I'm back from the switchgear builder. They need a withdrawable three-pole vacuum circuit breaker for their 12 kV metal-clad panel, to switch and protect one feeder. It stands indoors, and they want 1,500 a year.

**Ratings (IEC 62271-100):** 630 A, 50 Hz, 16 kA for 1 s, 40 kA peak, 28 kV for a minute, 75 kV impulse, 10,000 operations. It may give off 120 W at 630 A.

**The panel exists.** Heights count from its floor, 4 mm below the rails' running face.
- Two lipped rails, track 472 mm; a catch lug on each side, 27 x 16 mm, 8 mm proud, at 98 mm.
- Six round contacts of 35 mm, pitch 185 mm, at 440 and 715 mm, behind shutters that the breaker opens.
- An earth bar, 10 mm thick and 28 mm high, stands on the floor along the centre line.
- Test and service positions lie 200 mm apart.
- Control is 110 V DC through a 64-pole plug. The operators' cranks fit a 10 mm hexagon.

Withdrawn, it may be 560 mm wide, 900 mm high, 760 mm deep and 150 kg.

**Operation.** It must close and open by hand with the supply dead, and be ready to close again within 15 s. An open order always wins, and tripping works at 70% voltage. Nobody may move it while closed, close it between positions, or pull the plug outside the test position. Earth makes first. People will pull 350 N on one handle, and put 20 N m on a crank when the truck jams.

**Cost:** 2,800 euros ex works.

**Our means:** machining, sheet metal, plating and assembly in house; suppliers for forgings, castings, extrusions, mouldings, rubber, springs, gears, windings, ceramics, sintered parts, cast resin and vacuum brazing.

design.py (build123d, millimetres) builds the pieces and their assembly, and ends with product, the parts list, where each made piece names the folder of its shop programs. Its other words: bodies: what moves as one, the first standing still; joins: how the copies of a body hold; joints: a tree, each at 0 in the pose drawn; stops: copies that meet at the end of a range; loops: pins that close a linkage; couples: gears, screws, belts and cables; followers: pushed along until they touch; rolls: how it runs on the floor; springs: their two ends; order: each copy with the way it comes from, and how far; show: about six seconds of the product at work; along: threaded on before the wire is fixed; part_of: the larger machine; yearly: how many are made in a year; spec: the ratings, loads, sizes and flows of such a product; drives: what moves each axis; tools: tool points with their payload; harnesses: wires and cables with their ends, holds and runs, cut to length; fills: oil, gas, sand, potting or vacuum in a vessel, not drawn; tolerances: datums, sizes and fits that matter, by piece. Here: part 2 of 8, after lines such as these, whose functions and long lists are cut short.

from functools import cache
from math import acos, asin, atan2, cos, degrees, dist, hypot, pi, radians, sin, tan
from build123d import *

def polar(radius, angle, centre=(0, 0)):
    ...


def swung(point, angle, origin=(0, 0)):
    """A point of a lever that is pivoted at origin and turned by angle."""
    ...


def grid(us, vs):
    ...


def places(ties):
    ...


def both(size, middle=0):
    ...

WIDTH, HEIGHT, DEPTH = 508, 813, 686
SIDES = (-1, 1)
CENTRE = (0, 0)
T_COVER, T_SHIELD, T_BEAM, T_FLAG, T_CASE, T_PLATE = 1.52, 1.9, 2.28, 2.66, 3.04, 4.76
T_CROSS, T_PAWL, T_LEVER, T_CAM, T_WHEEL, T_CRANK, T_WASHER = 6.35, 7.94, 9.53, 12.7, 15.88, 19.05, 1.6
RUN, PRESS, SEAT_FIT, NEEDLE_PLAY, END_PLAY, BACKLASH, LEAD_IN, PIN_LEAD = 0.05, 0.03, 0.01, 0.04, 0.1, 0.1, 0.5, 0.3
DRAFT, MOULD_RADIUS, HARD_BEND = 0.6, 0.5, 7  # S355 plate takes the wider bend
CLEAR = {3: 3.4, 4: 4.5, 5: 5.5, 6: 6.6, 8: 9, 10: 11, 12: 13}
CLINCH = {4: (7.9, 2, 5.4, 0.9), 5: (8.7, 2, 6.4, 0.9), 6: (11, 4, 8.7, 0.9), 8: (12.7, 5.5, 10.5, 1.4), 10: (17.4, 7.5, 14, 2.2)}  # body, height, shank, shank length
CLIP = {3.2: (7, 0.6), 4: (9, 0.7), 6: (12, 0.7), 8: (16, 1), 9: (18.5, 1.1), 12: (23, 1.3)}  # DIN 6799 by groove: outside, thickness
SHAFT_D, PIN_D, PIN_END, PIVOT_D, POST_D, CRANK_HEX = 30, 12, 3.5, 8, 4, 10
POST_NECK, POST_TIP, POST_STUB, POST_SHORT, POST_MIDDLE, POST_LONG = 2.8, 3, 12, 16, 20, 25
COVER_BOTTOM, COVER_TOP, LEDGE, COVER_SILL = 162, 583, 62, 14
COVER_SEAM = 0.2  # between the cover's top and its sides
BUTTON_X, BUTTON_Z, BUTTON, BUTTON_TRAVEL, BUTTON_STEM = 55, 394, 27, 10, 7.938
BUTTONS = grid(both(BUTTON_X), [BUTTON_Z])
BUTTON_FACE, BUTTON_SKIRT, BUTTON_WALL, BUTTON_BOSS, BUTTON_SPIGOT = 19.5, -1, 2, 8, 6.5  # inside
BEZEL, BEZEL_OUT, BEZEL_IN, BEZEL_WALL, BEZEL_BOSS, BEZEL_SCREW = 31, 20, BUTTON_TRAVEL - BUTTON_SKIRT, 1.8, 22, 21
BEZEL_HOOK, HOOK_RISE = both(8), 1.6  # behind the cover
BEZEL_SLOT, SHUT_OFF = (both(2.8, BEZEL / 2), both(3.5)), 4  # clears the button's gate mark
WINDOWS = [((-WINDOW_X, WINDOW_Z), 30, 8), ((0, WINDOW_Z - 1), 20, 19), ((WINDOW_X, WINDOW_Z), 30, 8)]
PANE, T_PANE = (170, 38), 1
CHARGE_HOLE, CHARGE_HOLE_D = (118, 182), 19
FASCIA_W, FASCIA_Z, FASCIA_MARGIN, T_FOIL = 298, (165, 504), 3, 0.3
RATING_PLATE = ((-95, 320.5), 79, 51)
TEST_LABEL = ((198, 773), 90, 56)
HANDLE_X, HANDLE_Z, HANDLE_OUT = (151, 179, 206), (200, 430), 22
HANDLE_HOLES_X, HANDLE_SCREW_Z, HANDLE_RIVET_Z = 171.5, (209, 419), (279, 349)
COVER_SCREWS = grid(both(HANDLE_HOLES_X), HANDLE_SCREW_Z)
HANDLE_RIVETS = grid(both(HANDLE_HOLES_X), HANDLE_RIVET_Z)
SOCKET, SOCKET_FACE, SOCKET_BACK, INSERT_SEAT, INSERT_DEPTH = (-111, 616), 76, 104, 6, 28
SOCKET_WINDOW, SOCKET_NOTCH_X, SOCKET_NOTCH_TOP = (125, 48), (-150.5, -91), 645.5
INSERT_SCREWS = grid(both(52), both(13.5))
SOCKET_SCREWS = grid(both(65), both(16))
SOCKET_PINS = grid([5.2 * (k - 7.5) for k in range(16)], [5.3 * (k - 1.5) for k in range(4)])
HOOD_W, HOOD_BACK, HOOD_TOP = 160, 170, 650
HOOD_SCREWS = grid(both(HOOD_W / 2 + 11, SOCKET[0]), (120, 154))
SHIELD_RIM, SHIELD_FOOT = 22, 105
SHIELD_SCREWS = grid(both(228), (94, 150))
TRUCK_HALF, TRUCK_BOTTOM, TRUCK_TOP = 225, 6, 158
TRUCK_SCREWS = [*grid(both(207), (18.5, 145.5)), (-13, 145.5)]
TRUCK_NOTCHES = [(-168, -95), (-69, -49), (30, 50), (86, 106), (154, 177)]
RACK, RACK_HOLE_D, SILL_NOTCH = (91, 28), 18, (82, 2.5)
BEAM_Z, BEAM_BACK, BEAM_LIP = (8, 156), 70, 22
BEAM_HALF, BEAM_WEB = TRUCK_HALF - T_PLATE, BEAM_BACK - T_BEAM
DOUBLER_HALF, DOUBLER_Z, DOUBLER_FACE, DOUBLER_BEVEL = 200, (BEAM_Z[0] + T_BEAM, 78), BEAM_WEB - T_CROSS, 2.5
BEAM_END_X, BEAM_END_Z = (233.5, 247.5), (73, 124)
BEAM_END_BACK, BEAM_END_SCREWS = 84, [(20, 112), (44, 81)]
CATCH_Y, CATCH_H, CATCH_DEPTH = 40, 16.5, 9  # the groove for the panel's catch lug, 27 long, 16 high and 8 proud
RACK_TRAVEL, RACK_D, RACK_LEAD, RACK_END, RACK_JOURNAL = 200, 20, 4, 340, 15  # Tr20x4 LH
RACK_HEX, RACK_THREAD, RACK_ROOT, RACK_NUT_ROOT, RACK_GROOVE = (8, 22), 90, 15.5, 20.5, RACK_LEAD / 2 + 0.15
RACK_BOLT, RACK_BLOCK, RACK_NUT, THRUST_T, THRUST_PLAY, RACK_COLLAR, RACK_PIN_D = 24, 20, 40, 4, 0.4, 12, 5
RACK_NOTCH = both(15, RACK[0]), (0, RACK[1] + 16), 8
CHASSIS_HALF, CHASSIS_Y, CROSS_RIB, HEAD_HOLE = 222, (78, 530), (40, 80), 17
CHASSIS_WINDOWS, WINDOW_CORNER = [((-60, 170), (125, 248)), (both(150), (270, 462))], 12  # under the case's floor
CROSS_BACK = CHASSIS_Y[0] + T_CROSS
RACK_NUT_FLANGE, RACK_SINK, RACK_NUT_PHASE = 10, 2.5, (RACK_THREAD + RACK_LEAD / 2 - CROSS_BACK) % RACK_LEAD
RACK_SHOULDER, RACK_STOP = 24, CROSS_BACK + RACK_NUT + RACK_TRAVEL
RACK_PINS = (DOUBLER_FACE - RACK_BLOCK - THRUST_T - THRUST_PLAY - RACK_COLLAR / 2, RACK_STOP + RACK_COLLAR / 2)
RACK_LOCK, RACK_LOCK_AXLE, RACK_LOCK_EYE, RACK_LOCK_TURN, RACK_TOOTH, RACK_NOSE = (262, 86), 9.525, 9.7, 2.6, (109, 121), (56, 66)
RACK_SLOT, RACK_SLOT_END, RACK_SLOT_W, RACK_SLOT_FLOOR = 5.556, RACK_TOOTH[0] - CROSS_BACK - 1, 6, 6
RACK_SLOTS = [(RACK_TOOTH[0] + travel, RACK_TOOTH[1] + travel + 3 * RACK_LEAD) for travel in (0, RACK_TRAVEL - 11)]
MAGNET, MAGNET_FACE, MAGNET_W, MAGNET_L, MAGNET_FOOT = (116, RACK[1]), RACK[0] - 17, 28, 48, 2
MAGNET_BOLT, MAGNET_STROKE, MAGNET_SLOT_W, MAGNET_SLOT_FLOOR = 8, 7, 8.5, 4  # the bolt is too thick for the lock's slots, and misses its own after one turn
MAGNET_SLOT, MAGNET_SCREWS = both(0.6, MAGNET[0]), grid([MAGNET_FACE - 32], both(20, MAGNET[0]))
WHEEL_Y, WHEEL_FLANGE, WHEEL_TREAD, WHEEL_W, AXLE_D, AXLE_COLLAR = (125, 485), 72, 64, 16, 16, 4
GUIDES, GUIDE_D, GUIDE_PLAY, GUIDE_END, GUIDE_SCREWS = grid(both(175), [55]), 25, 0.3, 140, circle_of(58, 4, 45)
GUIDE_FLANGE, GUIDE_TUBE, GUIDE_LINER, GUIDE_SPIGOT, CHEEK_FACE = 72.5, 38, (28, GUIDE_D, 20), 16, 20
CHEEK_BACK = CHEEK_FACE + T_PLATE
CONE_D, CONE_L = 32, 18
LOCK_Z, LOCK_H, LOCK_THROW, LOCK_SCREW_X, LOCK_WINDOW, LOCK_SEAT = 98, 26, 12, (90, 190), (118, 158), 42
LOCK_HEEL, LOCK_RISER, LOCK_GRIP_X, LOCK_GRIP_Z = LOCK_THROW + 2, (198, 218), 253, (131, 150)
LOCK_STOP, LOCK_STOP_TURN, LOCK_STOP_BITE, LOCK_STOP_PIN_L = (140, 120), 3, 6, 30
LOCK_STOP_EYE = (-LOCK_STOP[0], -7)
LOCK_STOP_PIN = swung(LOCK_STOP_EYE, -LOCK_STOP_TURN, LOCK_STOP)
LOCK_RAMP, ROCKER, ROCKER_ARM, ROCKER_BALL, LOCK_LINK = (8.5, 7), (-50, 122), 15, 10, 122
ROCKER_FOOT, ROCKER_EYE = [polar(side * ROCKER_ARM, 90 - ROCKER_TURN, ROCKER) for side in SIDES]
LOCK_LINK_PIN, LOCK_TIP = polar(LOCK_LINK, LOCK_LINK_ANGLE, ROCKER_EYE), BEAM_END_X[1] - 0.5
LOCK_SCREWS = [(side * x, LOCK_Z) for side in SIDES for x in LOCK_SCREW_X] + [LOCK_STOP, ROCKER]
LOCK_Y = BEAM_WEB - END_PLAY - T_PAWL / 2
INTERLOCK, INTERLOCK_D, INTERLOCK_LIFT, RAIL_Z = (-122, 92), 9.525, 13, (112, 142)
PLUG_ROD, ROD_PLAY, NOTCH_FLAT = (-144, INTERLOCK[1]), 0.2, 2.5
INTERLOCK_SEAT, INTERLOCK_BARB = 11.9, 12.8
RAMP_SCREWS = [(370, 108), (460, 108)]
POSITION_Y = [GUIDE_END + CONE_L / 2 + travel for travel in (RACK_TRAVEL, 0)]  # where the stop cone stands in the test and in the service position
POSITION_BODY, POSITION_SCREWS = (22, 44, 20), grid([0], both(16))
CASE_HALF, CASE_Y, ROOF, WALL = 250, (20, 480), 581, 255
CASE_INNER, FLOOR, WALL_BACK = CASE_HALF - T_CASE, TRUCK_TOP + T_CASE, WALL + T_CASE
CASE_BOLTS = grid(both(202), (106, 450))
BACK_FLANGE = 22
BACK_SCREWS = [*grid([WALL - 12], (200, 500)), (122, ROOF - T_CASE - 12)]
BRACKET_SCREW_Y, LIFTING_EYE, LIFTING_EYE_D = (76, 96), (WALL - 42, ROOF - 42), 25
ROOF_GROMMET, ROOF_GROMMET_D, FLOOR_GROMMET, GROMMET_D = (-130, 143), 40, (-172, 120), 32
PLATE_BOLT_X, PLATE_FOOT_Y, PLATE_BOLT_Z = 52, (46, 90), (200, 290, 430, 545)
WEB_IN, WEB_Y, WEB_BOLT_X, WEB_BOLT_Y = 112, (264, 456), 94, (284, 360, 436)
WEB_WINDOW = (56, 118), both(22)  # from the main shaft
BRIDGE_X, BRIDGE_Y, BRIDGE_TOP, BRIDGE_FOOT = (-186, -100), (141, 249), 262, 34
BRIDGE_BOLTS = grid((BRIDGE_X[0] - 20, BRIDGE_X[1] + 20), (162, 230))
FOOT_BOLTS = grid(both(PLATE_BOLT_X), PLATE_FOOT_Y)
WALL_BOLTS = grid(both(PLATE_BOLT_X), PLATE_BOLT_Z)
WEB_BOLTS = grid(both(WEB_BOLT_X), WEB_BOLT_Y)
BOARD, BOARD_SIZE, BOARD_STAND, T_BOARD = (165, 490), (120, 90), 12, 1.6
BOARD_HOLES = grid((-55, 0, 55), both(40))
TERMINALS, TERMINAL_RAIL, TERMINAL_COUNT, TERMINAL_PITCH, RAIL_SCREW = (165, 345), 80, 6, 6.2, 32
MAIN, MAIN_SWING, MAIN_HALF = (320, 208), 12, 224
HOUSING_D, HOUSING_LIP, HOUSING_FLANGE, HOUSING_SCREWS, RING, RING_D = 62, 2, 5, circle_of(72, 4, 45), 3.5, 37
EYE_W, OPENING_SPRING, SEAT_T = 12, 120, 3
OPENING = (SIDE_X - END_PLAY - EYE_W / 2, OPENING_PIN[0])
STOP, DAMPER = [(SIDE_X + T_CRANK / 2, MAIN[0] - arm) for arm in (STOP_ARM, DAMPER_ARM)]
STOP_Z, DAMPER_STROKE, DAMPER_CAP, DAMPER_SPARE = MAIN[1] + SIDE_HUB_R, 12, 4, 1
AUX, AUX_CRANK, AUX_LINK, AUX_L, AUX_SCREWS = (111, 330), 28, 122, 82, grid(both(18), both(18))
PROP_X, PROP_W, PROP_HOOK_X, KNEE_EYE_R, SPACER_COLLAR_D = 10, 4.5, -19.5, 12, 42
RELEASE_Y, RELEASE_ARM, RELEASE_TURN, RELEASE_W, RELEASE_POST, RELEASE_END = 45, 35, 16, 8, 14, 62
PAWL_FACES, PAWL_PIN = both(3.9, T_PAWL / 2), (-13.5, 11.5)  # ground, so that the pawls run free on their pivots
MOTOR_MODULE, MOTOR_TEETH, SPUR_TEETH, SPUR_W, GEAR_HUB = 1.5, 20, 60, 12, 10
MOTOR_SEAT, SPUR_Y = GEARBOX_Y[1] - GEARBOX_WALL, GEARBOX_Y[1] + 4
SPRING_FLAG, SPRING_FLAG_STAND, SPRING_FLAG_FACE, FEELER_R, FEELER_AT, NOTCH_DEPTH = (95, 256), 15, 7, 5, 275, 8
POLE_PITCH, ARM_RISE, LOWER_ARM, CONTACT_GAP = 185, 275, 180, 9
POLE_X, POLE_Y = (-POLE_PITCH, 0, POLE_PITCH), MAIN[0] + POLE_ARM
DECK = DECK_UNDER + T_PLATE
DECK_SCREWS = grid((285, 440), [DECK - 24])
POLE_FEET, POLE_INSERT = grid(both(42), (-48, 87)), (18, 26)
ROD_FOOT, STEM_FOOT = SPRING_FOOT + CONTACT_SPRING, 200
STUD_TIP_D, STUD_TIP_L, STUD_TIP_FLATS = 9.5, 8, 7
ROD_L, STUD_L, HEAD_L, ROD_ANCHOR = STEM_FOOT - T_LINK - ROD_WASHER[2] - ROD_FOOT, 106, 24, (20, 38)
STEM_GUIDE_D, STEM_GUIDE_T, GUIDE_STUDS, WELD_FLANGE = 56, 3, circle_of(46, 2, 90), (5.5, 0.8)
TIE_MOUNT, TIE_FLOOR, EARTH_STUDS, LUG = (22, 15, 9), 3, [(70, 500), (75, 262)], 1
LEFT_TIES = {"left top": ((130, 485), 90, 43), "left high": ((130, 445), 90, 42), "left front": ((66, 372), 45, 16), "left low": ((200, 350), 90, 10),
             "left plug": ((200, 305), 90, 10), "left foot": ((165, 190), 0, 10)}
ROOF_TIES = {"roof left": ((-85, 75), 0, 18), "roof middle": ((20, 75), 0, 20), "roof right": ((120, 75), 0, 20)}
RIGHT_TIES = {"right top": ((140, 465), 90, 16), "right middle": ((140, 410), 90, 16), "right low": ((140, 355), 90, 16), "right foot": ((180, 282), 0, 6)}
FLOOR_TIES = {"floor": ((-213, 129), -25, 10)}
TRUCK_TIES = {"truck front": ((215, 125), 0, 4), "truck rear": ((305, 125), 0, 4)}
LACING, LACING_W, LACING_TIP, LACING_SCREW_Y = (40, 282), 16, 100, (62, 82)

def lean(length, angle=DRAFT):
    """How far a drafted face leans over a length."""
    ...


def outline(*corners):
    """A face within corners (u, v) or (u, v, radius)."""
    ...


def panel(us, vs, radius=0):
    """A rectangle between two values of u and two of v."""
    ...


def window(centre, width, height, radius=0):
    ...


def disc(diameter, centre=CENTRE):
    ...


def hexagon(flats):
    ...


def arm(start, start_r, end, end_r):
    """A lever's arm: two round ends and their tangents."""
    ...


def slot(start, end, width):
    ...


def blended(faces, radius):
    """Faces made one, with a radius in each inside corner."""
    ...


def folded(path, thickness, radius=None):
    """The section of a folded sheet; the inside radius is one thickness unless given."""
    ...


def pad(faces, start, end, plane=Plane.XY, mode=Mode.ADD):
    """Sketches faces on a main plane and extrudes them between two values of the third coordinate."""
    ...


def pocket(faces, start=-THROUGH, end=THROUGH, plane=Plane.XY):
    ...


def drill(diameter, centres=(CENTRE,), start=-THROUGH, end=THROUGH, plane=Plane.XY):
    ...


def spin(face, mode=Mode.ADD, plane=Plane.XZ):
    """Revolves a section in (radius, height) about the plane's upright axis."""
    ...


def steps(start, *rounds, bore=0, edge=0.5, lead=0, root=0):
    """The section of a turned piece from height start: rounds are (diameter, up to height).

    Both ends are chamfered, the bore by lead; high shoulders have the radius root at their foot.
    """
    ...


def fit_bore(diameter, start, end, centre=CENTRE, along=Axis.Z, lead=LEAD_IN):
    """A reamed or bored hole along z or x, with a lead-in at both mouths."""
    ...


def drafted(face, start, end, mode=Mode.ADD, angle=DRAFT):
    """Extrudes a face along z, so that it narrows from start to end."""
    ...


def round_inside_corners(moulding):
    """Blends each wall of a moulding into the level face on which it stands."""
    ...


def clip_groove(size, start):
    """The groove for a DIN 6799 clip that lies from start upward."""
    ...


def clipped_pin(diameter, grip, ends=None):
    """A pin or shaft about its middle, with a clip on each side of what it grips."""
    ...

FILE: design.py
def upright(z, point, turn=0, way=1):
    """A place at (x, y) whose axis runs along +z or -z."""
    return Location(Plane((*point, z), (*polar(1, turn), 0), (0, 0, way)))


def strung(x, start, angle, gap=0):
    """A place in the plane at x whose axis leaves start (y, z) at angle."""
    return Location(Plane((x, *polar(gap, angle, start)), (1, 0, 0), (0, *polar(1, angle))))


# ---------------------------------------------------------------- standard parts


@cache
def make_cap_screw(size, length):
    """ISO 4762."""
    head, key = {3: (5.5, 2.5), 4: (7, 3), 5: (8.5, 4), 6: (10, 5), 8: (13, 6), 10: (16, 8), 12: (18, 10)}[size]
    with BuildPart() as screw:
        spin(steps(-length, (size, 0), (head, size)))
        pocket(hexagon(key), 0.45 * size, size)
    return screw.part


@cache
def make_axle_screw():
    """ISO 4017, M10 x 16."""
    with BuildPart() as screw:
        pad(hexagon(16), -16, 6.4)
        spin(steps(-16, (10, 0), (18.6, 6.4), edge=1), Mode.INTERSECT)
    return screw.part


@cache
def make_button_screw(size, length):
    """ISO 7380."""
    head, key = {3: (5.7, 2), 4: (7.6, 2.5), 5: (9.5, 3), 6: (10.5, 4), 8: (14, 5), 10: (17.5, 6)}[size]
    height = 0.55 * size
    with BuildPart() as screw:
        spin(outline((0, -length), (size / 2 - 0.5, -length), (size / 2, 0.5 - length), (size / 2, 0), (head / 2, 0), (head / 2, 0.15 * height),
                     (0.4 * head, 0.7 * height, height), (0.2 * head, height), (0, height)))
        pocket(hexagon(key), 0.35 * height, height)
    return screw.part


@cache
def make_pan_screw(length):
    """ISO 7045, M3."""
    with BuildPart() as screw:
        spin(outline((0, -length), (1.5, -length), (1.5, 0), (2.8, 0), (2.8, 2.4, 1.3), (0, 2.4)))
        pocket([window(CENTRE, 2.8, 0.7), window(CENTRE, 0.7, 2.8)], 1, 3)
    return screw.part


@cache
def make_set_screw(size, length):
    """ISO 4026."""
    with BuildPart() as screw:
        spin(steps(-length, (size, 0)))
        pocket(hexagon(size / 2), -0.4 * length, 0)
    return screw.part


@cache
def make_pivot_screw(shoulder):
    """DIN 923, M6."""
    grip = shoulder + 0.15
    with BuildPart() as screw:
        spin(steps(-9, (6, 0), (PIVOT_D - RUN, grip), (13, grip + 3.1)))
        pocket(window(CENTRE, 14, 1.6), grip + 1.5, grip + 4)
    return screw.part


def make_shoulder_screw():
    """ISO 7379, 10 x 12, M8."""
    with BuildPart() as screw:
        spin(steps(-13, (8, 0), (10 - RUN, EYE_W + 0.25), (16, EYE_W + 7.25)))
        pocket(hexagon(5), EYE_W + 3, EYE_W + 8)
    return screw.part


@cache
def make_nut(size, flats, height, collar=0):
    """ISO 4032 and 4035; with a collar, ISO 7040."""
    with BuildPart() as nut:
        pad(hexagon(flats), 0, height)
        spin(steps(0, (1.16 * flats, height), edge=0.07 * flats), Mode.INTERSECT)
        if collar:
            spin(outline((0, height), (0.47 * flats, height), (0.4 * flats, height + collar), (0, height + collar)))
        drill(size)
    return nut.part


@cache
def make_clinch_nut(size):
    body, height, shank, length = CLINCH[size]
    with BuildPart() as nut:
        spin(steps(-length, (shank, 0), (body, height), bore=size, edge=0))
    return nut.part


@cache
def make_tube(outside, bore, length):
    """Washers, spacers and plain bushes; coil springs and bellows at their fitted length."""
    with BuildPart() as tube:
        with BuildSketch():
            Circle(outside / 2)
            Circle(bore / 2, mode=Mode.SUBTRACT)
        extrude(amount=length)
    return tube.part


def coil_spring(outside, wire, length):
    return make_tube(outside, outside - 2 * wire, length)


def hooked_spring(outside, wire, span, hook):
    """Its hooks reach round the necks of two posts that lie along y."""
    body = coil_spring(outside, wire, span + 2 * hook)
    with BuildPart() as spring:
        add(body)
        drill(POST_D, grid([0], (hook, hook + span)), plane=Plane.XZ)
    return spring.part


@cache
def make_clip(size):
    """DIN 6799, open toward +x."""
    outside, thickness = CLIP[size]
    with BuildPart() as clip:
        pad(disc(outside), 0, thickness)
        pocket([disc(size), panel((0, outside), both(0.42 * size))])
    return clip.part


@cache
def make_dowel(diameter, length):
    """ISO 2338."""
    with BuildPart() as pin:
        spin(steps(0, (diameter, length), edge=diameter / 10))
    return pin.part


@cache
def make_spring_post(length):
    """DIN 1469: a grooved pin with a neck for a spring's hook."""
    neck = length - POST_TIP
    with BuildPart() as post:
        spin(steps(0, (POST_D, neck - 0.7), (POST_NECK, neck + 0.7), (POST_D, length), edge=0.4))
    return post.part


def make_pawl_pin():
    """DIN 1469: a grooved pin with a groove for a clip."""
    with BuildPart() as pin:
        spin(steps(PAWL_PIN[0], (PIVOT_D, 0), (PIVOT_D - RUN, PAWL_PIN[1])))
        clip_groove(6, T_PAWL + 2 * END_PLAY)
    return pin.part


def make_needle_bush(bore, outside, width):
    return make_tube(outside, bore + NEEDLE_PLAY, width)


@cache
def make_rivet():
    grip = T_BEAM + T_COVER
    with BuildPart() as rivet:
        spin(outline((0, 1.8), (2.6, 1.8, 1.8), (2.6, 0), (1.5, 0), (1.5, -grip), (2.6, -grip), (2.6, -grip - 1.8, 1.8), (0, -grip - 1.8)))
    return rivet.part


def make_inner_ring(bore, outside, width):
    return make_tube(bore + 0.32 * (outside - bore), bore, width)


@cache
def make_outer_ring(bore, outside, width):
    with BuildPart() as ring:
        spin(steps(0, (outside, width), bore=bore + 0.32 * (outside - bore) + 0.5, edge=0.3))
    return ring.part


@cache
def make_shaft_collar(bore, outside, width, hole, through):
    """DIN 705, with a cross pin or a set screw."""
    with BuildPart() as collar:
        spin(steps(0, (outside, width), bore=bore))
        drill(hole, [(0, width / 2)], -outside if through else 0, outside, Plane.YZ)
    return collar.part


@cache
def make_flanged_bush():
    """It snaps into the sheet, so that no press fit closes its bore."""
    with BuildPart() as bush:
        spin(steps(-T_CASE - 2, (INTERLOCK_BARB, -T_CASE - END_PLAY), (INTERLOCK_SEAT, 0), (INTERLOCK_D + 8, 1), bore=INTERLOCK_D, edge=0.5))
    return bush.part


def make_hex_spacer():
    with BuildPart() as spacer:
        pad(hexagon(13), 0, SPRING_FLAG_STAND)
        pad(disc(6), -10, 0)
        drill(6, start=3)
    return spacer.part


def make_prop_tie():
    with BuildPart() as spacer:
        pad(hexagon(10), *both(PROP_X))
        drill(6)
    return spacer.part


@cache
def make_weld_stud():
    """ISO 13918 PT, M4 x 12; z = 0 is its weld."""
    with BuildPart() as stud:
        spin(steps(0, WELD_FLANGE, (4, 12), edge=0))
    return stud.part


# ---------------------------------------------------------------- cover, shield and front fittings


def make_cover():
    half, bend, back = WIDTH / 2, 2 * T_COVER, LEDGE - 0.3
    with BuildPart() as cover:
        pad(folded([(-half, back), (-half, 0), (half, 0), (half, back)], T_COVER), COVER_BOTTOM + bend, COVER_TOP - bend)
        pad(folded([(back, COVER_TOP), (0, COVER_TOP), (0, COVER_BOTTOM), (COVER_SILL, COVER_BOTTOM)], T_COVER), *both(half - bend), Plane.YZ)
        for side in SIDES:  # the sides close the corners
            pad(panel((bend + 1, back), (COVER_BOTTOM, COVER_TOP - T_COVER - COVER_SEAM)), side * (half - T_COVER), side * half, Plane.YZ)
        pad(panel(both(half), (bend + 1, back)), COVER_TOP - T_COVER, COVER_TOP)
        pocket([window(*opening, 0.5) for opening in WINDOWS], -1, bend, Plane.XZ)
        pocket([window((x, z - HOOK_RISE / 2), BEZEL + 0.8, BEZEL + HOOK_RISE + 0.8) for x, z in BUTTONS], -1, bend, Plane.XZ)
        drill(CHARGE_HOLE_D, [CHARGE_HOLE], plane=Plane.XZ)
        drill(CLEAR[6], COVER_SCREWS, plane=Plane.XZ)
        drill(3.1, HANDLE_RIVETS, plane=Plane.XZ)
        drill(CLEAR[3], [(x, z - BEZEL_SCREW) for x, z in BUTTONS], plane=Plane.XZ)
    return cover.part


def make_fascia_foil():
    with BuildPart() as foil:
        pad(panel(both(FASCIA_W / 2), FASCIA_Z), 0, T_FOIL)
        pocket([window(at, width + 2 * FASCIA_MARGIN, height + 2 * FASCIA_MARGIN) for at, width, height in (*WINDOWS, RATING_PLATE)])
        pocket([panel(both(BEZEL / 2 + 1.5, x), (z - BEZEL_SCREW - 7, z + BEZEL / 2 + 3)) for x, z in BUTTONS])
        drill(CHARGE_HOLE_D + 2 * FASCIA_MARGIN, [CHARGE_HOLE])
    return foil.part


def make_window_pane():
    """Keeps fingers from the flags."""
    with BuildPart() as pane:
        with BuildSketch():
            RectangleRounded(*PANE, 3)
        extrude(amount=T_PANE)
    return pane.part


def sticker(width, height, radius):
    with BuildPart() as foil:
        with BuildSketch():
            RectangleRounded(width, height, radius)
        extrude(amount=T_FOIL)
    return foil.part


def make_rating_plate():
    return sticker(*RATING_PLATE[1:], 1)


def make_test_label():
    return sticker(*TEST_LABEL[1:], 4)


def make_right_handle():
    inner, web, outer = [x - HANDLE_HOLES_X for x in HANDLE_X]
    with BuildPart() as handle:
        pad(folded([(inner, 0), (web + T_BEAM, 0), (web + T_BEAM, HANDLE_OUT - T_BEAM), (outer, HANDLE_OUT - T_BEAM)], T_BEAM), *HANDLE_Z, Plane.XZ)
        corners = handle.edges().filter_by(Axis.Z).group_by(Axis.X)
        chamfer(corners[0] + corners[-1], 5)
        drill(CLEAR[6], grid([0], HANDLE_SCREW_Z))
        drill(3.1, grid([0], HANDLE_RIVET_Z))
    return handle.part


def make_left_handle():
    right = make_right_handle()
    with BuildPart() as handle:
        mirror(right, Plane.YZ)
    return handle.part


@cache
def make_bezel():
    """z points out of the cover. A hook holds its top behind the cover, the screw its foot."""
    well = BUTTON + 0.9 + 2 * lean(BEZEL_IN + BEZEL_OUT)
    with BuildPart() as bezel:
        drafted(panel(both(BEZEL / 2 + 1), (-BEZEL_SCREW - 6.5, BEZEL / 2 + 2.5), 1), 0, BEZEL_WALL, angle=2)
        drafted(window(CENTRE, BEZEL, BEZEL, 1.5), BEZEL_WALL, BEZEL_OUT)
        drafted(window(CENTRE, BEZEL, BEZEL, 1.5), 0, -BEZEL_IN - BEZEL_WALL)
        drafted(disc(BUTTON_STEM + 4), -BEZEL_IN - BEZEL_WALL, -BEZEL_BOSS)
        drafted(window(CENTRE, well, well, 0.9), BEZEL_OUT, -BEZEL_IN, Mode.SUBTRACT)
        round_inside_corners(bezel)
        drafted(panel(BEZEL_HOOK, (BEZEL / 2 - 1, BEZEL / 2 + HOOK_RISE), 0.5), -T_COVER - 0.3, -T_COVER - 2.3)
        drafted(disc(BUTTON_STEM + 0.45), -BEZEL_IN, -BEZEL_BOSS, Mode.SUBTRACT)
        drafted(panel(*BEZEL_SLOT), -BEZEL_IN - BEZEL_WALL, 0, Mode.SUBTRACT, SHUT_OFF)
        drill(CLEAR[3], [(0, -BEZEL_SCREW)])
    return bezel.part


@cache
def make_button():
    hollow, stem = BUTTON - 3.5, make_button_stem()
    with BuildPart() as button:
        drafted(window(CENTRE, BUTTON + 0.2, BUTTON + 0.2, 1.5), BUTTON_SKIRT, BUTTON_FACE)
        drafted(window(CENTRE, hollow, hollow, 0.8), BUTTON_SKIRT, BUTTON_FACE - BUTTON_WALL, Mode.SUBTRACT)
        drafted(disc(BUTTON_STEM + 1), BUTTON_FACE - BUTTON_WALL, BUTTON_BOSS)
        round_inside_corners(button)
        add(stem, mode=Mode.SUBTRACT)
    return button.part


@cache
def make_button_stem():
    """The button is moulded on its knurled spigot."""
    tip, spigot, end = RELEASE_W / 2 - RELEASE_Y, BUTTON_SPIGOT / 2, BUTTON_FACE - BUTTON_WALL
    with BuildPart() as stem:
        spin(outline((0, tip), (BUTTON_STEM / 2, tip, 3.5), (BUTTON_STEM / 2, BUTTON_BOSS), (spigot, BUTTON_BOSS), (spigot, end, 1), (0, end)))
        clip_groove(6, -BEZEL_BOSS - CLIP[6][1] - 0.05)
    return stem.part


def make_shield():
    half, bend, back = WIDTH / 2, 2 * T_SHIELD, LEDGE + SHIELD_FOOT
    with BuildPart() as shield:
        pad(folded([(-half, back), (-half, LEDGE), (half, LEDGE), (half, back)], T_SHIELD), ROOF + bend, HEIGHT - bend)
        pocket(outline((LEDGE + SHIELD_RIM, HEIGHT), (LEDGE + SHIELD_RIM, HEIGHT - 20), (back, ROOF + 30), (back, HEIGHT)), plane=Plane.YZ)  # gussets
        pad(folded([(LEDGE + SHIELD_RIM, HEIGHT), (LEDGE, HEIGHT), (LEDGE, ROOF + 0.5)], T_SHIELD), *both(half - bend), Plane.YZ)
        pad(panel(both(half), (LEDGE + bend + 1, LEDGE + SHIELD_RIM)), HEIGHT - T_SHIELD, HEIGHT)
        pad([folded([(-half, ROOF + 20), (-half, ROOF), (36 - half, ROOF)], T_SHIELD), folded([(half - 36, ROOF), (half, ROOF), (half, ROOF + 20)], T_SHIELD)],
            LEDGE + 2 * bend, back, Plane.XZ)  # feet
        pocket([window(SOCKET, *SOCKET_WINDOW, 4), panel(SOCKET_NOTCH_X, (ROOF - 10, SOCKET_NOTCH_TOP), 4)], plane=Plane.XZ)
        drill(CLEAR[6], SHIELD_SCREWS, ROOF, ROOF + bend)
    return shield.part


def make_socket_hood():
    """Carries the socket and screens its wires from the poles."""
    (left, right), bend = both(HOOD_W / 2, SOCKET[0]), 2 * T_SHIELD
    with BuildPart() as hood:
        pad(folded([(right + 20, ROOF + T_SHIELD), (right, ROOF + T_SHIELD), (right, HOOD_TOP), (left, HOOD_TOP), (left, ROOF + T_SHIELD), (left - 20, ROOF + T_SHIELD)], T_SHIELD),
            SOCKET_BACK + bend, HOOD_BACK - bend, Plane.XZ)
        pad(folded([(HOOD_BACK, ROOF + 0.5), (HOOD_BACK, HOOD_TOP), (SOCKET_BACK, HOOD_TOP), (SOCKET_BACK, ROOF + 0.5)], T_SHIELD), left + bend, right - bend, Plane.YZ)
        pocket(window(SOCKET, 112, 35, 4), 0, SOCKET_BACK + bend, Plane.XZ)
        drill(CLINCH[4][2], [swung(at, 0, SOCKET) for at in SOCKET_SCREWS], 0, SOCKET_BACK + bend, Plane.XZ)
        drill(CLEAR[5], HOOD_SCREWS)
    return hood.part


def make_socket_housing():
    height = SOCKET_BACK - SOCKET_FACE
    with BuildPart() as housing:
        pad(window(CENTRE, 140, 58, 4), 0, 4)
        pad(window(CENTRE, 119, 42, 6), 0, height)
        pocket(window(CENTRE, 113, 36, 3), height - INSERT_SEAT)
        pocket(window(CENTRE, 96, 35, 2))
        drill(3, INSERT_SCREWS, height - 16)
        drill(CLEAR[4], SOCKET_SCREWS)
        for side in SIDES:
            drill(3, [(0, height - 9)], side * 18, side * 22, Plane.XZ)
    return housing.part


def make_socket_insert():
    """z = 0 is the seat of its ears."""
    with BuildPart() as insert:
        pad(window(CENTRE, 95, 34, 3), -INSERT_DEPTH, 5)
        pad(window(CENTRE, 111, 34, 3), 0, 2)
        pad(window(CENTRE, 111, 17, 2), 0, 5)
        pocket(window(CENTRE, 91, 25, 8), -2)
        pocket([window(at, 3, 12) for at in grid(both(51), [0])], 2)
        pocket([window(at, 6, 3) for at in grid(both(15.5), both(16.5))], -2)
        drill(CLEAR[3], INSERT_SCREWS)
        drill(3.8, SOCKET_PINS, -8)
        pad(Sketch([disc(1.6, at) for at in SOCKET_PINS]), -8, 2)
    return insert.part


def make_grommet(hole):
    with BuildPart() as grommet:
        spin(steps(-T_CASE - 3, (hole + 3, -T_CASE), (hole, 0), (hole + 6, 3), bore=hole - 8, edge=1.5))
    return grommet.part


@cache
def make_eye_plug():
    """Closes a lifting eye against fingers."""
    with BuildPart() as plug:
        spin(steps(-T_CASE - 2, (LIFTING_EYE_D + 3, -T_CASE), (LIFTING_EYE_D, 0), (LIFTING_EYE_D + 6, 2), edge=1))
        drill(LIFTING_EYE_D - 5, end=0)
    return plug.part


# ---------------------------------------------------------------- case


def make_case_shell():
    front, rear = CASE_Y
    with BuildPart() as shell:
        pad(folded([(-CASE_HALF, ROOF), (-CASE_HALF, TRUCK_TOP), (CASE_HALF, TRUCK_TOP), (CASE_HALF, ROOF)], T_CASE), front, rear, Plane.XZ)
        pocket(outline((WALL_BACK + 4, ROOF), (WALL_BACK + 4, DECK + 70, 10), (WALL_BACK + 55, DECK, 10), (rear, DECK), (rear, ROOF)), plane=Plane.YZ)
        drill(LIFTING_EYE_D, [LIFTING_EYE], plane=Plane.YZ)
        drill(CLEAR[6], BACK_SCREWS, plane=Plane.YZ)
        drill(CLEAR[5], grid(BRACKET_SCREW_Y, HANDLE_SCREW_Z), plane=Plane.YZ)
        drill(CLEAR[8], DECK_SCREWS, plane=Plane.YZ)
        drill(CLEAR[4], [swung(at, 0, AUX) for at in AUX_SCREWS], end=0, plane=Plane.YZ)
        drill(CLEAR[8], FOOT_BOLTS + WEB_BOLTS + BRIDGE_BOLTS)
        drill(CLINCH[8][2], CASE_BOLTS)
        drill(INTERLOCK_SEAT, [INTERLOCK, PLUG_ROD])
        drill(GROMMET_D, [FLOOR_GROMMET])
        drill(3, places(FLOOR_TIES))
        drill(3, places(LEFT_TIES), end=0, plane=Plane.YZ)
        drill(3, places(RIGHT_TIES), 0, plane=Plane.YZ)
        drill(CLEAR[6], EARTH_STUDS, end=0, plane=Plane.YZ)
        drill(CLEAR[4], grid(LACING_SCREW_Y, [LACING[1]]), 0, plane=Plane.YZ)
        drill(34, grid(POLE_X, [POLE_Y]))  # to the push rod nuts
        pocket(window((CHARGE_HOLE[0], SPUR_Y + SPUR_W / 2), 94, 20, 4))
    return shell.part


def make_case_back():
    bend, front, under = 2 * T_CASE, WALL - BACK_FLANGE, ROOF - T_CASE - BACK_FLANGE
    with BuildPart() as back:
        pad(folded([(WALL_BACK, FLOOR), (WALL_BACK, ROOF), (CASE_Y[0], ROOF), (CASE_Y[0], ROOF - 20)], T_CASE), *both(CASE_INNER - bend), Plane.YZ)
        pad(folded([(CASE_INNER, front), (CASE_INNER, WALL_BACK), (-CASE_INNER, WALL_BACK), (-CASE_INNER, front)], T_CASE), FLOOR + bend, ROOF - 2 * bend)
        pad(folded([(CASE_INNER, under), (CASE_INNER, ROOF), (-CASE_INNER, ROOF), (-CASE_INNER, under)], T_CASE), CASE_Y[0] + 2 * bend, front - 2, Plane.XZ)
        pocket([panel(both(15, x), (TRUCK_TOP - 5, STOP_Z + 12), 5) for x in (0, STOP[0])], plane=Plane.XZ)
        drill(CLINCH[6][2], BACK_SCREWS, plane=Plane.YZ)
        drill(CLEAR[8], WALL_BOLTS, WALL, plane=Plane.XZ)
        drill(4.2, [swung(at, 0, BOARD) for at in BOARD_HOLES], plane=Plane.XZ)
        drill(CLINCH[5][2], grid(both(RAIL_SCREW, TERMINALS[0]), [TERMINALS[1]]), plane=Plane.XZ)
        drill(ROOF_GROMMET_D, [ROOF_GROMMET])
        drill(INTERLOCK_SEAT, [PLUG_ROD])
        drill(3, places(ROOF_TIES))
        drill(CLINCH[6][2], SHIELD_SCREWS)
        drill(CLINCH[5][2], HOOD_SCREWS)
    return back.part


@cache
def make_cover_bracket():
    """About its cover screw; the long leg lies on the case's side."""
    reach = CASE_INNER - HANDLE_HOLES_X
    with BuildPart() as bracket:
        pad(folded([(-14, 0), (reach, 0), (reach, BRACKET_SCREW_Y[1] + 10)], T_PLATE), *both(15))
        drill(CLINCH[6][2], end=10, plane=Plane.XZ)
        drill(5, [(y - T_COVER, 0) for y in BRACKET_SCREW_Y], plane=Plane.YZ)
    return bracket.part


def make_pole_deck():
    front, rear, bend, skirt = WALL_BACK + 5, CASE_Y[1] + 11, 2 * T_PLATE, DECK - 38
    with BuildPart() as deck:
        pad(folded([(CASE_INNER, skirt), (CASE_INNER, DECK), (-CASE_INNER, DECK), (-CASE_INNER, skirt)], T_PLATE), front, rear - bend, Plane.XZ)
        pad(folded([(rear, skirt), (rear, DECK), (front, DECK)], T_PLATE), *both(CASE_INNER - 2 * bend), Plane.YZ)
        drill(60, grid(POLE_X, [POLE_Y]))
        drill(CLEAR[10], [swung(foot, 0, (x, POLE_Y)) for x in POLE_X for foot in POLE_FEET])
        drill(CLEAR[8], WEB_BOLTS)
        drill(CLINCH[8][2], DECK_SCREWS, plane=Plane.YZ)
    return deck.part


@cache
def make_web():
    """About the main shaft; z = 0 is its inner face."""
    half, toe = MAIN[1] - FLOOR, WEB_BOLT_X - WEB_IN - 14
    with BuildPart() as web:
        pad(folded([(half, toe), (half, T_PLATE), (-half, T_PLATE), (-half, toe)], T_PLATE), *[y - MAIN[0] for y in WEB_Y], Plane.YZ)
        drill(HOUSING_D)
        drill(5, HOUSING_SCREWS)
        pocket(panel(*WEB_WINDOW, WINDOW_CORNER))
        drill(CLINCH[8][2], [(y - MAIN[0], WEB_BOLT_X - WEB_IN) for y in WEB_BOLT_Y], plane=Plane.XZ)
    return web.part


def make_bridge():
    """Carries the opening spring, the damper and the open stop."""
    (left, right), foot = BRIDGE_X, FLOOR + T_PLATE
    with BuildPart() as bridge:
        pad(folded([(right + BRIDGE_FOOT, foot), (right, foot), (right, BRIDGE_TOP), (left, BRIDGE_TOP), (left, foot), (left - BRIDGE_FOOT, foot)], T_PLATE, HARD_BEND),
            *BRIDGE_Y, Plane.XZ)
        drill(CLINCH[8][2], BRIDGE_BOLTS)
        drill(20.5, [DAMPER])
        drill(CLINCH[10][2], [STOP])
        drill(10.4, [OPENING])
    return bridge.part


# ---------------------------------------------------------------- truck


def make_truck_plate():
    with BuildPart() as plate:
        pad(folded([(14, TRUCK_TOP), (0, TRUCK_TOP), (0, TRUCK_BOTTOM)], T_SHIELD), *both(TRUCK_HALF), Plane.YZ)
        ends = [(side * (TRUCK_HALF - 4), side * WIDTH) for side in SIDES]
        pocket([panel(xs, (TRUCK_TOP - 2 * T_SHIELD - 0.5, TRUCK_TOP + 1)) for xs in TRUCK_NOTCHES + ends], plane=Plane.XZ)  # cut past the bend
        drill(CLEAR[6], TRUCK_SCREWS, plane=Plane.XZ)
        drill(RACK_HOLE_D, [RACK], plane=Plane.XZ)
        pocket(window((RACK[0], TRUCK_BOTTOM), SILL_NOTCH[0], 2 * SILL_NOTCH[1], 1), plane=Plane.XZ)
    return plate.part


def make_front_beam():
    """It is latched to the panel in the test position, and stays there while the breaker is racked."""
    low, high = BEAM_Z
    with BuildPart() as beam:
        pad(folded([(T_SHIELD, low + BEAM_LIP), (T_SHIELD, low), (BEAM_BACK, low), (BEAM_BACK, high), (T_SHIELD, high), (T_SHIELD, high - BEAM_LIP)], T_BEAM),
            *both(BEAM_HALF), Plane.YZ)
        drill(CLINCH[6][2], TRUCK_SCREWS, end=10, plane=Plane.XZ)
        pocket(window(RACK, 24, 22, 3), end=10, plane=Plane.XZ)
        pocket(panel(*RACK_NOTCH), DOUBLER_FACE, plane=Plane.XZ)
        pocket(panel(RACK_NOTCH[0], (DOUBLER_FACE - 5, BEAM_BACK + 10), 5), end=RACK[1])
        pocket([window((side * sum(LOCK_WINDOW) / 2, LOCK_Z), LOCK_WINDOW[1] - LOCK_WINDOW[0] + 4, T_CROSS + 4, 2) for side in SIDES], plane=Plane.XZ)
        pocket(slot(*grid([0], (LOCK_STOP[1] + LOCK_STOP_EYE[1], LOCK_STOP_PIN[1] + 2)), PIVOT_D + 3), BEAM_WEB - 1, plane=Plane.XZ)
        pocket([panel(both(10, x), (PLATE_FOOT_Y[0] - 10, BEAM_BACK + 10), 5) for x in both(PLATE_BOLT_X)], high - 8)  # for the mechanism's bolt heads
        drill(CLEAR[6], grid(both(RACK_BOLT, RACK[0]), [RACK[1]]), 10, plane=Plane.XZ)
        drill(GUIDE_D + 1, GUIDES, plane=Plane.XZ)
        drill(CLINCH[6][2], LOCK_SCREWS, plane=Plane.XZ)
    return beam.part


def make_beam_doubler():
    """Welded to the beam's web and lower flange, it spreads the racking screw's thrust and is the guide rods' rear seat."""
    with BuildPart() as doubler:
        pad(panel(both(DOUBLER_HALF), DOUBLER_Z, 6), 0, T_CROSS)
        pocket(panel(*RACK_NOTCH))
        pocket(outline((DOUBLER_Z[0], 0), (DOUBLER_Z[0] + DOUBLER_BEVEL, 0), (DOUBLER_Z[0], DOUBLER_BEVEL)), plane=Plane.YZ)  # clears the bend
        drill(CLEAR[6], grid(both(RACK_BOLT, RACK[0]), [RACK[1]]))
        drill(GUIDE_D, GUIDES)
    return doubler.part


@cache
def make_rod_cheek():
    """A guide rod's front seat, about the rod. The two seats, 42 apart, take the couple between racking screw and lock bar: 11 kN if the crank is forced."""
    (x, z), floor = GUIDES[1], BEAM_Z[0] + T_BEAM
    with BuildPart() as cheek:
        pad(outline((-35, floor - z), (BEAM_HALF - x, floor - z), (BEAM_HALF - x, 20), (-20, 20, 12)), *both(T_PLATE / 2))
        drill(GUIDE_SPIGOT)
    return cheek.part


@cache
def make_beam_plate():
    with BuildPart() as plate:
        pad(panel((T_SHIELD, BEAM_BACK + 4), BEAM_Z, 3), 0, T_PLATE)
        pocket(panel(both(T_PAWL / 2 + 1, LOCK_Y), (LOCK_Z - LOCK_H / 2 - 0.6, LOCK_GRIP_Z[1] + 0.6)))
        drill(CLEAR[6], BEAM_END_SCREWS)
    return plate.part

def make_right_beam_end():
    """Rides on the panel's rail. The panel's catch lug runs into its groove up to the end, and the lock bar shuts the groove behind the lug."""
    (fin, block), (under, top) = [x - TRUCK_HALF for x in BEAM_END_X], BEAM_END_Z
    with BuildPart() as end:
        pad(outline((0, BEAM_Z[0]), (fin, BEAM_Z[0], 1), (fin, under, 1), (block, under, 1), (block, top, 1), (0, top)), T_SHIELD, BEAM_END_BACK, Plane.XZ)
        pocket(slot(*grid([LOCK_Y], both(LOCK_H / 2 - 0.5, LOCK_Z)), 8.5), plane=Plane.YZ)
        pocket(slot((CATCH_Y, LOCK_Z), (BEAM_END_BACK + CATCH_H, LOCK_Z), CATCH_H), block - CATCH_DEPTH, plane=Plane.YZ)
        drill(6, BEAM_END_SCREWS, 0, 16, Plane.YZ)
    return end.part


def make_left_beam_end():
    right = make_right_beam_end()
    with BuildPart() as end:
        mirror(right, Plane.YZ)
    return end.part


def lock_ramp(rear):
    """The ends of the ramp on a lock bar's tip, in (x, z); the panel's catch lug presses the bar in by it."""
    run, rise = LOCK_RAMP
    return (LOCK_TIP - run, rear * T_PAWL / 2), (LOCK_TIP, rear * (T_PAWL / 2 - rise))


def lock_bar_blank(notched=False):
    """Sprung outward. Its upper prong is a grip under the cover's corner, and either grip draws both bars in; x counts from the middle of the beam."""
    half, (inner, outer), (under, top) = LOCK_H / 2, LOCK_RISER, [z - LOCK_Z for z in LOCK_GRIP_Z]
    with BuildPart() as bar:
        pad(outline((LOCK_HEEL, -half, 1), (LOCK_TIP, -half, 3), (LOCK_TIP, half, 3), (outer, half, 3), (outer, under, 3), (LOCK_GRIP_X, under, 4), (LOCK_GRIP_X, top, 4),
                    (inner, top, 8), (inner, half, 3), (LOCK_HEEL, half, 1)), *both(T_PAWL / 2))
        pocket([slot((x, 0), (x + LOCK_THROW, 0), PIVOT_D + 0.2) for x in LOCK_SCREW_X])
        pocket(panel(LOCK_WINDOW, both(T_CROSS / 2 + 2), 1))
        drill(6, end=LOCK_SEAT, plane=Plane.YZ)
        if notched:  # for the rocker's foot
            pocket(panel(both(ROCKER_BALL / 2 + 0.15, -ROCKER_FOOT[0]), (ROCKER[1] - ROCKER_ARM - ROCKER_BALL / 2 - 1 - LOCK_Z, LOCK_H), 2))
    return bar.part


def make_left_lock_bar():
    blank = lock_bar_blank(notched=True)
    with BuildPart() as bar:
        add(blank)
        pocket(outline(*lock_ramp(1), (LOCK_TIP, T_PAWL / 2)), *both(LOCK_H / 2), Plane.XZ)
    return bar.part


def make_right_lock_bar():
    blank = lock_bar_blank()
    with BuildPart() as bar:
        add(blank)
        pocket(outline(*lock_ramp(-1), (LOCK_TIP, -T_PAWL / 2)), *both(LOCK_H / 2), Plane.XZ)
        drill(6, [(LOCK_LINK_PIN[0], 0)])
    return bar.part


def make_lock_rocker():
    """With the lock link it moves each lock bar against the other, so that one hand frees the truck and the other pulls it."""
    foot, eye = grid([0], both(ROCKER_ARM))
    with BuildPart() as rocker:
        pad(blended([arm(CENTRE, 8, eye, 7), slot(CENTRE, foot, 6), disc(ROCKER_BALL, foot)], 1), *both(T_PAWL / 2))
        drill(PIVOT_D + 0.2)
        drill(6, [eye])
    return rocker.part


def make_lock_link():
    return link(LOCK_LINK, 15, 8, PIVOT_D + 0.2, T_FLAG)


@cache
def make_keeper():
    """Its head passes a lock bar's window only if the bar is right out, so an unlatched truck can't be racked; y = 0 is the face of the cross plate."""
    inner, outer = 1, LOCK_WINDOW[1] - LOCK_WINDOW[0] - 1
    neck, (front, rear) = outer - LOCK_THROW, both(T_PAWL / 2 + 1, LOCK_Y - CHASSIS_Y[0])
    with BuildPart() as keeper:
        pad(outline((inner, 0), (inner, front - 12, 4), (outer, front - 12, 4), (outer, front), (neck, front, 1), (neck, rear, 1), (outer, rear), (outer, 0)), *both(T_CROSS / 2))
    return keeper.part


def make_lock_stop():
    """Its head falls between the lock bars and keeps them out. The racking lock lifts it, in the test position and with the contacts open only."""
    head, bars = LOCK_STOP_EYE[0], LOCK_Z + LOCK_H / 2 - LOCK_STOP[1]
    left, right = both(LOCK_HEEL - 1, head)
    with BuildPart() as lever:
        pad(outline((8, -8, 7), (8, 8, 7), (left, 8, 5), (left, bars - LOCK_STOP_BITE, 1), (right, bars - LOCK_STOP_BITE, 1), (right, bars, 0.5), (right + 15, bars, 5),
                    (right + 20, bars + 3, 5)), *both(T_PAWL / 2))
        drill(PIVOT_D + 0.2)
        drill(PIVOT_D, [LOCK_STOP_EYE])
    return lever.part


def notched_rail(*notches):
    """A notch is (racking travel, the way its flank rises). The flank of 45 degrees starts to lift its rod after 0.6 of travel."""
    (low, top), end = RAIL_Z, INTERLOCK[1] + RACK_TRAVEL + 20
    floor = top - INTERLOCK_LIFT
    with BuildPart() as rail:
        pad(outline((BEAM_BACK, low), (end, low, 5), (end, top, 5), (BEAM_BACK, top)), *both(T_PLATE / 2))
        for travel, way in notches:
            back, foot = INTERLOCK[1] + travel - 8 * way, INTERLOCK[1] + travel + NOTCH_FLAT * way
            pocket(outline((back, top), (back, floor, 2), (foot, floor, 2), (foot + INTERLOCK_LIFT * way, top)))
    return rail.part


def make_cam_rail():
    """Lets the interlock rod down in the test and service positions."""
    return notched_rail((0, 1), (RACK_TRAVEL, -1))


def make_plug_rail():
    """Lets the plug rod down in the test position only."""
    return notched_rail((0, 1))


@cache
def make_guide_rod():
    """z = 0 is its shoulder on the cheek."""
    start, end = 0.5 - T_PLATE, GUIDE_END + RACK_TRAVEL - CHEEK_BACK
    with BuildPart() as rod:
        spin(steps(start, (GUIDE_SPIGOT - RUN, 0), (GUIDE_D - RUN, BEAM_WEB - CHEEK_BACK), (GUIDE_D - GUIDE_PLAY, end)))
        chamfer(rod.edges().filter_by_position(Axis.Z, *both(0.01)).sort_by(SortBy.LENGTH)[-1], LEAD_IN)
        drill(10, end=start + 25)
        drill(10, start=end - 25)
    return rod.part


@cache
def make_stop_cone():
    """Keeps the truck on its guide rod and works the position switches."""
    with BuildPart() as cone:
        spin(outline((CLEAR[10] / 2, 0), (CONE_D / 2 - 4, 0), (CONE_D / 2, 6), (CONE_D / 2, CONE_L - 6), (CONE_D / 2 - 4, CONE_L), (CLEAR[10] / 2, CONE_L)))
    return cone.part


@cache
def make_guide_bush():
    """A steel housing for two plain bushes. It takes its guide rod's moment, 460 N m if the crank is forced, with 110 MPa."""
    with BuildPart() as bush:
        spin(steps(0, (GUIDE_FLANGE, CHASSIS_Y[0] - BEAM_BACK), (GUIDE_TUBE, GUIDE_END - BEAM_BACK), bore=GUIDE_LINER[0], lead=LEAD_IN, root=0.8))
        drill(8, GUIDE_SCREWS)
    return bush.part


def thread_turn(root, crest, width):
    """One turn of a trapezoidal groove, 30 degrees, left-handed; width is taken on the pitch line."""
    line, way = (RACK_D - RACK_LEAD / 2) / 2, 1 if crest > root else -1
    halves = [(radius, width / 2 + way * (radius - line) * tan(radians(15))) for radius in (root, crest)]
    with BuildPart() as turn:
        with BuildLine():
            Helix(RACK_LEAD, RACK_LEAD, line, lefthand=True)
        with BuildSketch(Plane.XZ):
            add(outline(*halves, *[(radius, -half) for radius, half in halves[::-1]]))
        sweep(is_frenet=True)
    return turn.part


def racking_screw_section():
    """Both ends of the thread are chamfered to below its root, so that it runs out without a feather edge."""
    journal, neck, crest, rim = [diameter / 2 for diameter in (RACK_JOURNAL - RUN, RACK_JOURNAL, RACK_D, RACK_SHOULDER)]
    tip, face, start, rise = RACK_HEX[0], DOUBLER_FACE + THRUST_T + THRUST_PLAY, RACK_THREAD + RACK_LEAD / 2, crest - neck
    return outline((0, tip), (journal - LEAD_IN, tip), (journal, tip + LEAD_IN), (journal, face), (rim - PIN_LEAD, face), (rim, face + PIN_LEAD),
                   (rim, CROSS_BACK - PIN_LEAD), (rim - PIN_LEAD, CROSS_BACK), (neck, CROSS_BACK), (neck, start), (crest, start + rise), (crest, RACK_STOP - rise),
                   (journal, RACK_STOP), (journal, RACK_END - LEAD_IN), (journal - LEAD_IN, RACK_END), (0, RACK_END))


def make_racking_screw():
    """Tr20x4 LH, so that the crank racks the breaker in clockwise; z counts from the truck plate.

    The nut stops on its shoulder and its rear collar, so that a forced crank doesn't strain the truck.
    """
    groove = thread_turn(RACK_ROOT / 2, RACK_D / 2 + 0.3, RACK_GROOVE)
    with BuildPart() as screw:
        spin(racking_screw_section())
        pocket(disc(RACK_D) - hexagon(CRANK_HEX), *RACK_HEX)
        drill(RACK_PIN_D, grid([0], RACK_PINS), plane=Plane.YZ)
        with Locations([(0, 0, z) for z in range(RACK_THREAD - RACK_LEAD, round(RACK_STOP) + RACK_LEAD // 2, RACK_LEAD)]):
            add(groove, mode=Mode.SUBTRACT)
        pocket([slot(*grid([0], ends), RACK_SLOT_W) for ends in RACK_SLOTS], -RACK_D, -RACK_SLOT_FLOOR, Plane.XZ)  # for the lock's tooth
        pocket(slot(*grid([0], MAGNET_SLOT), MAGNET_SLOT_W), -RACK_D, -MAGNET_SLOT_FLOOR, Plane.YZ)  # for the blocking magnet's bolt
    return screw.part


def make_racking_nut():
    groove = thread_turn(RACK_NUT_ROOT / 2, RACK_D / 2 - 2.3, RACK_GROOVE)
    with BuildPart() as nut:
        pad(window(CENTRE, 2 * RACK_BOLT + 15.5, 31.75, 3), 0, RACK_NUT_FLANGE)
        pad(disc(30), 0, RACK_NUT)
        fit_bore(RACK_D - RACK_LEAD, 0, RACK_NUT, lead=RACK_SINK)
        drill(CLEAR[6], grid(both(RACK_BOLT), [0]))
        with Locations([(0, 0, RACK_NUT_PHASE + z) for z in range(-2 * RACK_LEAD, RACK_NUT, RACK_LEAD)]):
            add(groove, mode=Mode.SUBTRACT)
        pocket(panel(both(RACK_SLOT / 2), (-RACK_D, 0)), RACK_SLOT_END)  # guides the lock's tooth
        drill(MAGNET_SLOT_W, [(0, MAGNET[0] - CROSS_BACK)], end=0, plane=Plane.YZ)  # backs the blocking magnet's bolt
    return nut.part


def make_racking_lock():
    """The middle pole's stud holds it up while the contacts are open; once they close, its tooth falls into the screw and bars racking.

    Its long arm lifts the lock stop as the breaker comes out to the test position, and drops it on closing.
    """
    (y, z), (heel, toe), (under, top), half = RACK_LOCK, RACK_TOOTH, RACK_NOSE, T_PLATE / 2
    nose, tooth, web = CHASSIS_Y[0] - 3, RACK[1] + RACK_D / 2 + 3, z + 50
    tip, land = BEAM_BACK + 3, LOCK_STOP_PIN[1] - PIVOT_D / 2
    elbow, finger = (POLE_Y + 2, z + 14), (POLE_Y + 2, DECK + ROD_FOOT - STUD_L - STUD_TIP_L - 4)
    with BuildPart() as lock:
        pad(folded([(RACK[0] + half, z), (RACK[0] + half, web), (-half, web), (-half, z)], T_PLATE, HARD_BEND), *both(14, y), Plane.XZ)
        pad(outline((nose, under, 2), (heel, under, 4), (heel, tooth, 0.5), (toe, tooth, 0.5), (toe, under - 6, 2), (y + 14, z - 14, 12), (y + 14, z + 10), (y - 14, z + 10),
                    (heel, top, 20), (nose, top, 2)), *both(half, RACK[0]), Plane.YZ)
        pad(blended([arm(RACK_LOCK, 14, elbow, 7), arm(elbow, 7, finger, 4)], 8), *both(half), Plane.YZ)
        pad(outline((tip, land - 9, 1), (tip + 13, land, 2), (tip + 27, land, 10), (y, z + 10), (y, z - 10), (tip, land - 14, 2)), *both(half), Plane.YZ)
        drill(RACK_LOCK_EYE, [RACK_LOCK], plane=Plane.YZ)
    return lock.part


def make_racking_lock_axle():
    return clipped_pin(RACK_LOCK_AXLE, 2 * CHASSIS_HALF)


def make_blocking_magnet():
    """Its bolt bars the racking screw in the test position until the panel feeds it, through the control plug and the earthing switch's open contact; z = 0 is its face."""
    base, half = TRUCK_BOTTOM + T_PLATE - MAGNET[1], MAGNET_W / 2
    holes = [(y - MAGNET[0], x - MAGNET_FACE) for x, y in MAGNET_SCREWS]
    with BuildPart() as magnet:
        pad(panel(both(half), (base, half), 1), -MAGNET_L, 0)
        pad(slot(*holes, 12), base, base + MAGNET_FOOT, Plane.XZ)
        drill(MAGNET_BOLT + RUN, start=-32)
        drill(CLEAR[4], holes, plane=Plane.XZ)
    return magnet.part


def make_thrust_block():
    with BuildPart() as block:
        pad(window(CENTRE, 2 * RACK_BOLT + 15.5, 28.575), 0, RACK_BLOCK)
        drill(RACK_JOURNAL)
        drill(6, grid(both(RACK_BOLT), [0]))
    return block.part


def make_chassis():
    """Its top is a frame, with one rung under the case's back wall; the case's floor, bolted on, closes and braces it."""
    with BuildPart() as chassis:
        pad(folded([(CHASSIS_HALF, TRUCK_BOTTOM), (CHASSIS_HALF, TRUCK_TOP), (-CHASSIS_HALF, TRUCK_TOP), (-CHASSIS_HALF, TRUCK_BOTTOM)], T_CASE), *CHASSIS_Y, Plane.XZ)
        drill(CLEAR[8], CASE_BOLTS)
        drill(GROMMET_D + 6, [FLOOR_GROMMET])
        drill(3, places(TRUCK_TIES), end=0, plane=Plane.YZ)
        drill(CLEAR[5], places(FLOOR_TIES), TRUCK_TOP - T_CASE - 1)
        drill(HEAD_HOLE, [at for at in FOOT_BOLTS if at[1] > CHASSIS_Y[0]] + BRIDGE_BOLTS + [INTERLOCK, PLUG_ROD], TRUCK_TOP - T_CASE - 1)
        drill(34, grid(both(POLE_PITCH), [POLE_Y]))
        pocket([panel(xs, ys, WINDOW_CORNER) for xs, ys in CHASSIS_WINDOWS])
        drill(RACK_LOCK_EYE, [RACK_LOCK], plane=Plane.YZ)
        drill(AXLE_D + 0.2, grid(WHEEL_Y, [WHEEL_FLANGE / 2]), plane=Plane.YZ)
        drill(CLEAR[6], RAMP_SCREWS, plane=Plane.YZ)
        drill(CLEAR[4], [swung(at, 0, (y, GUIDES[0][1])) for y in POSITION_Y for at in POSITION_SCREWS], end=0, plane=Plane.YZ)
    return chassis.part
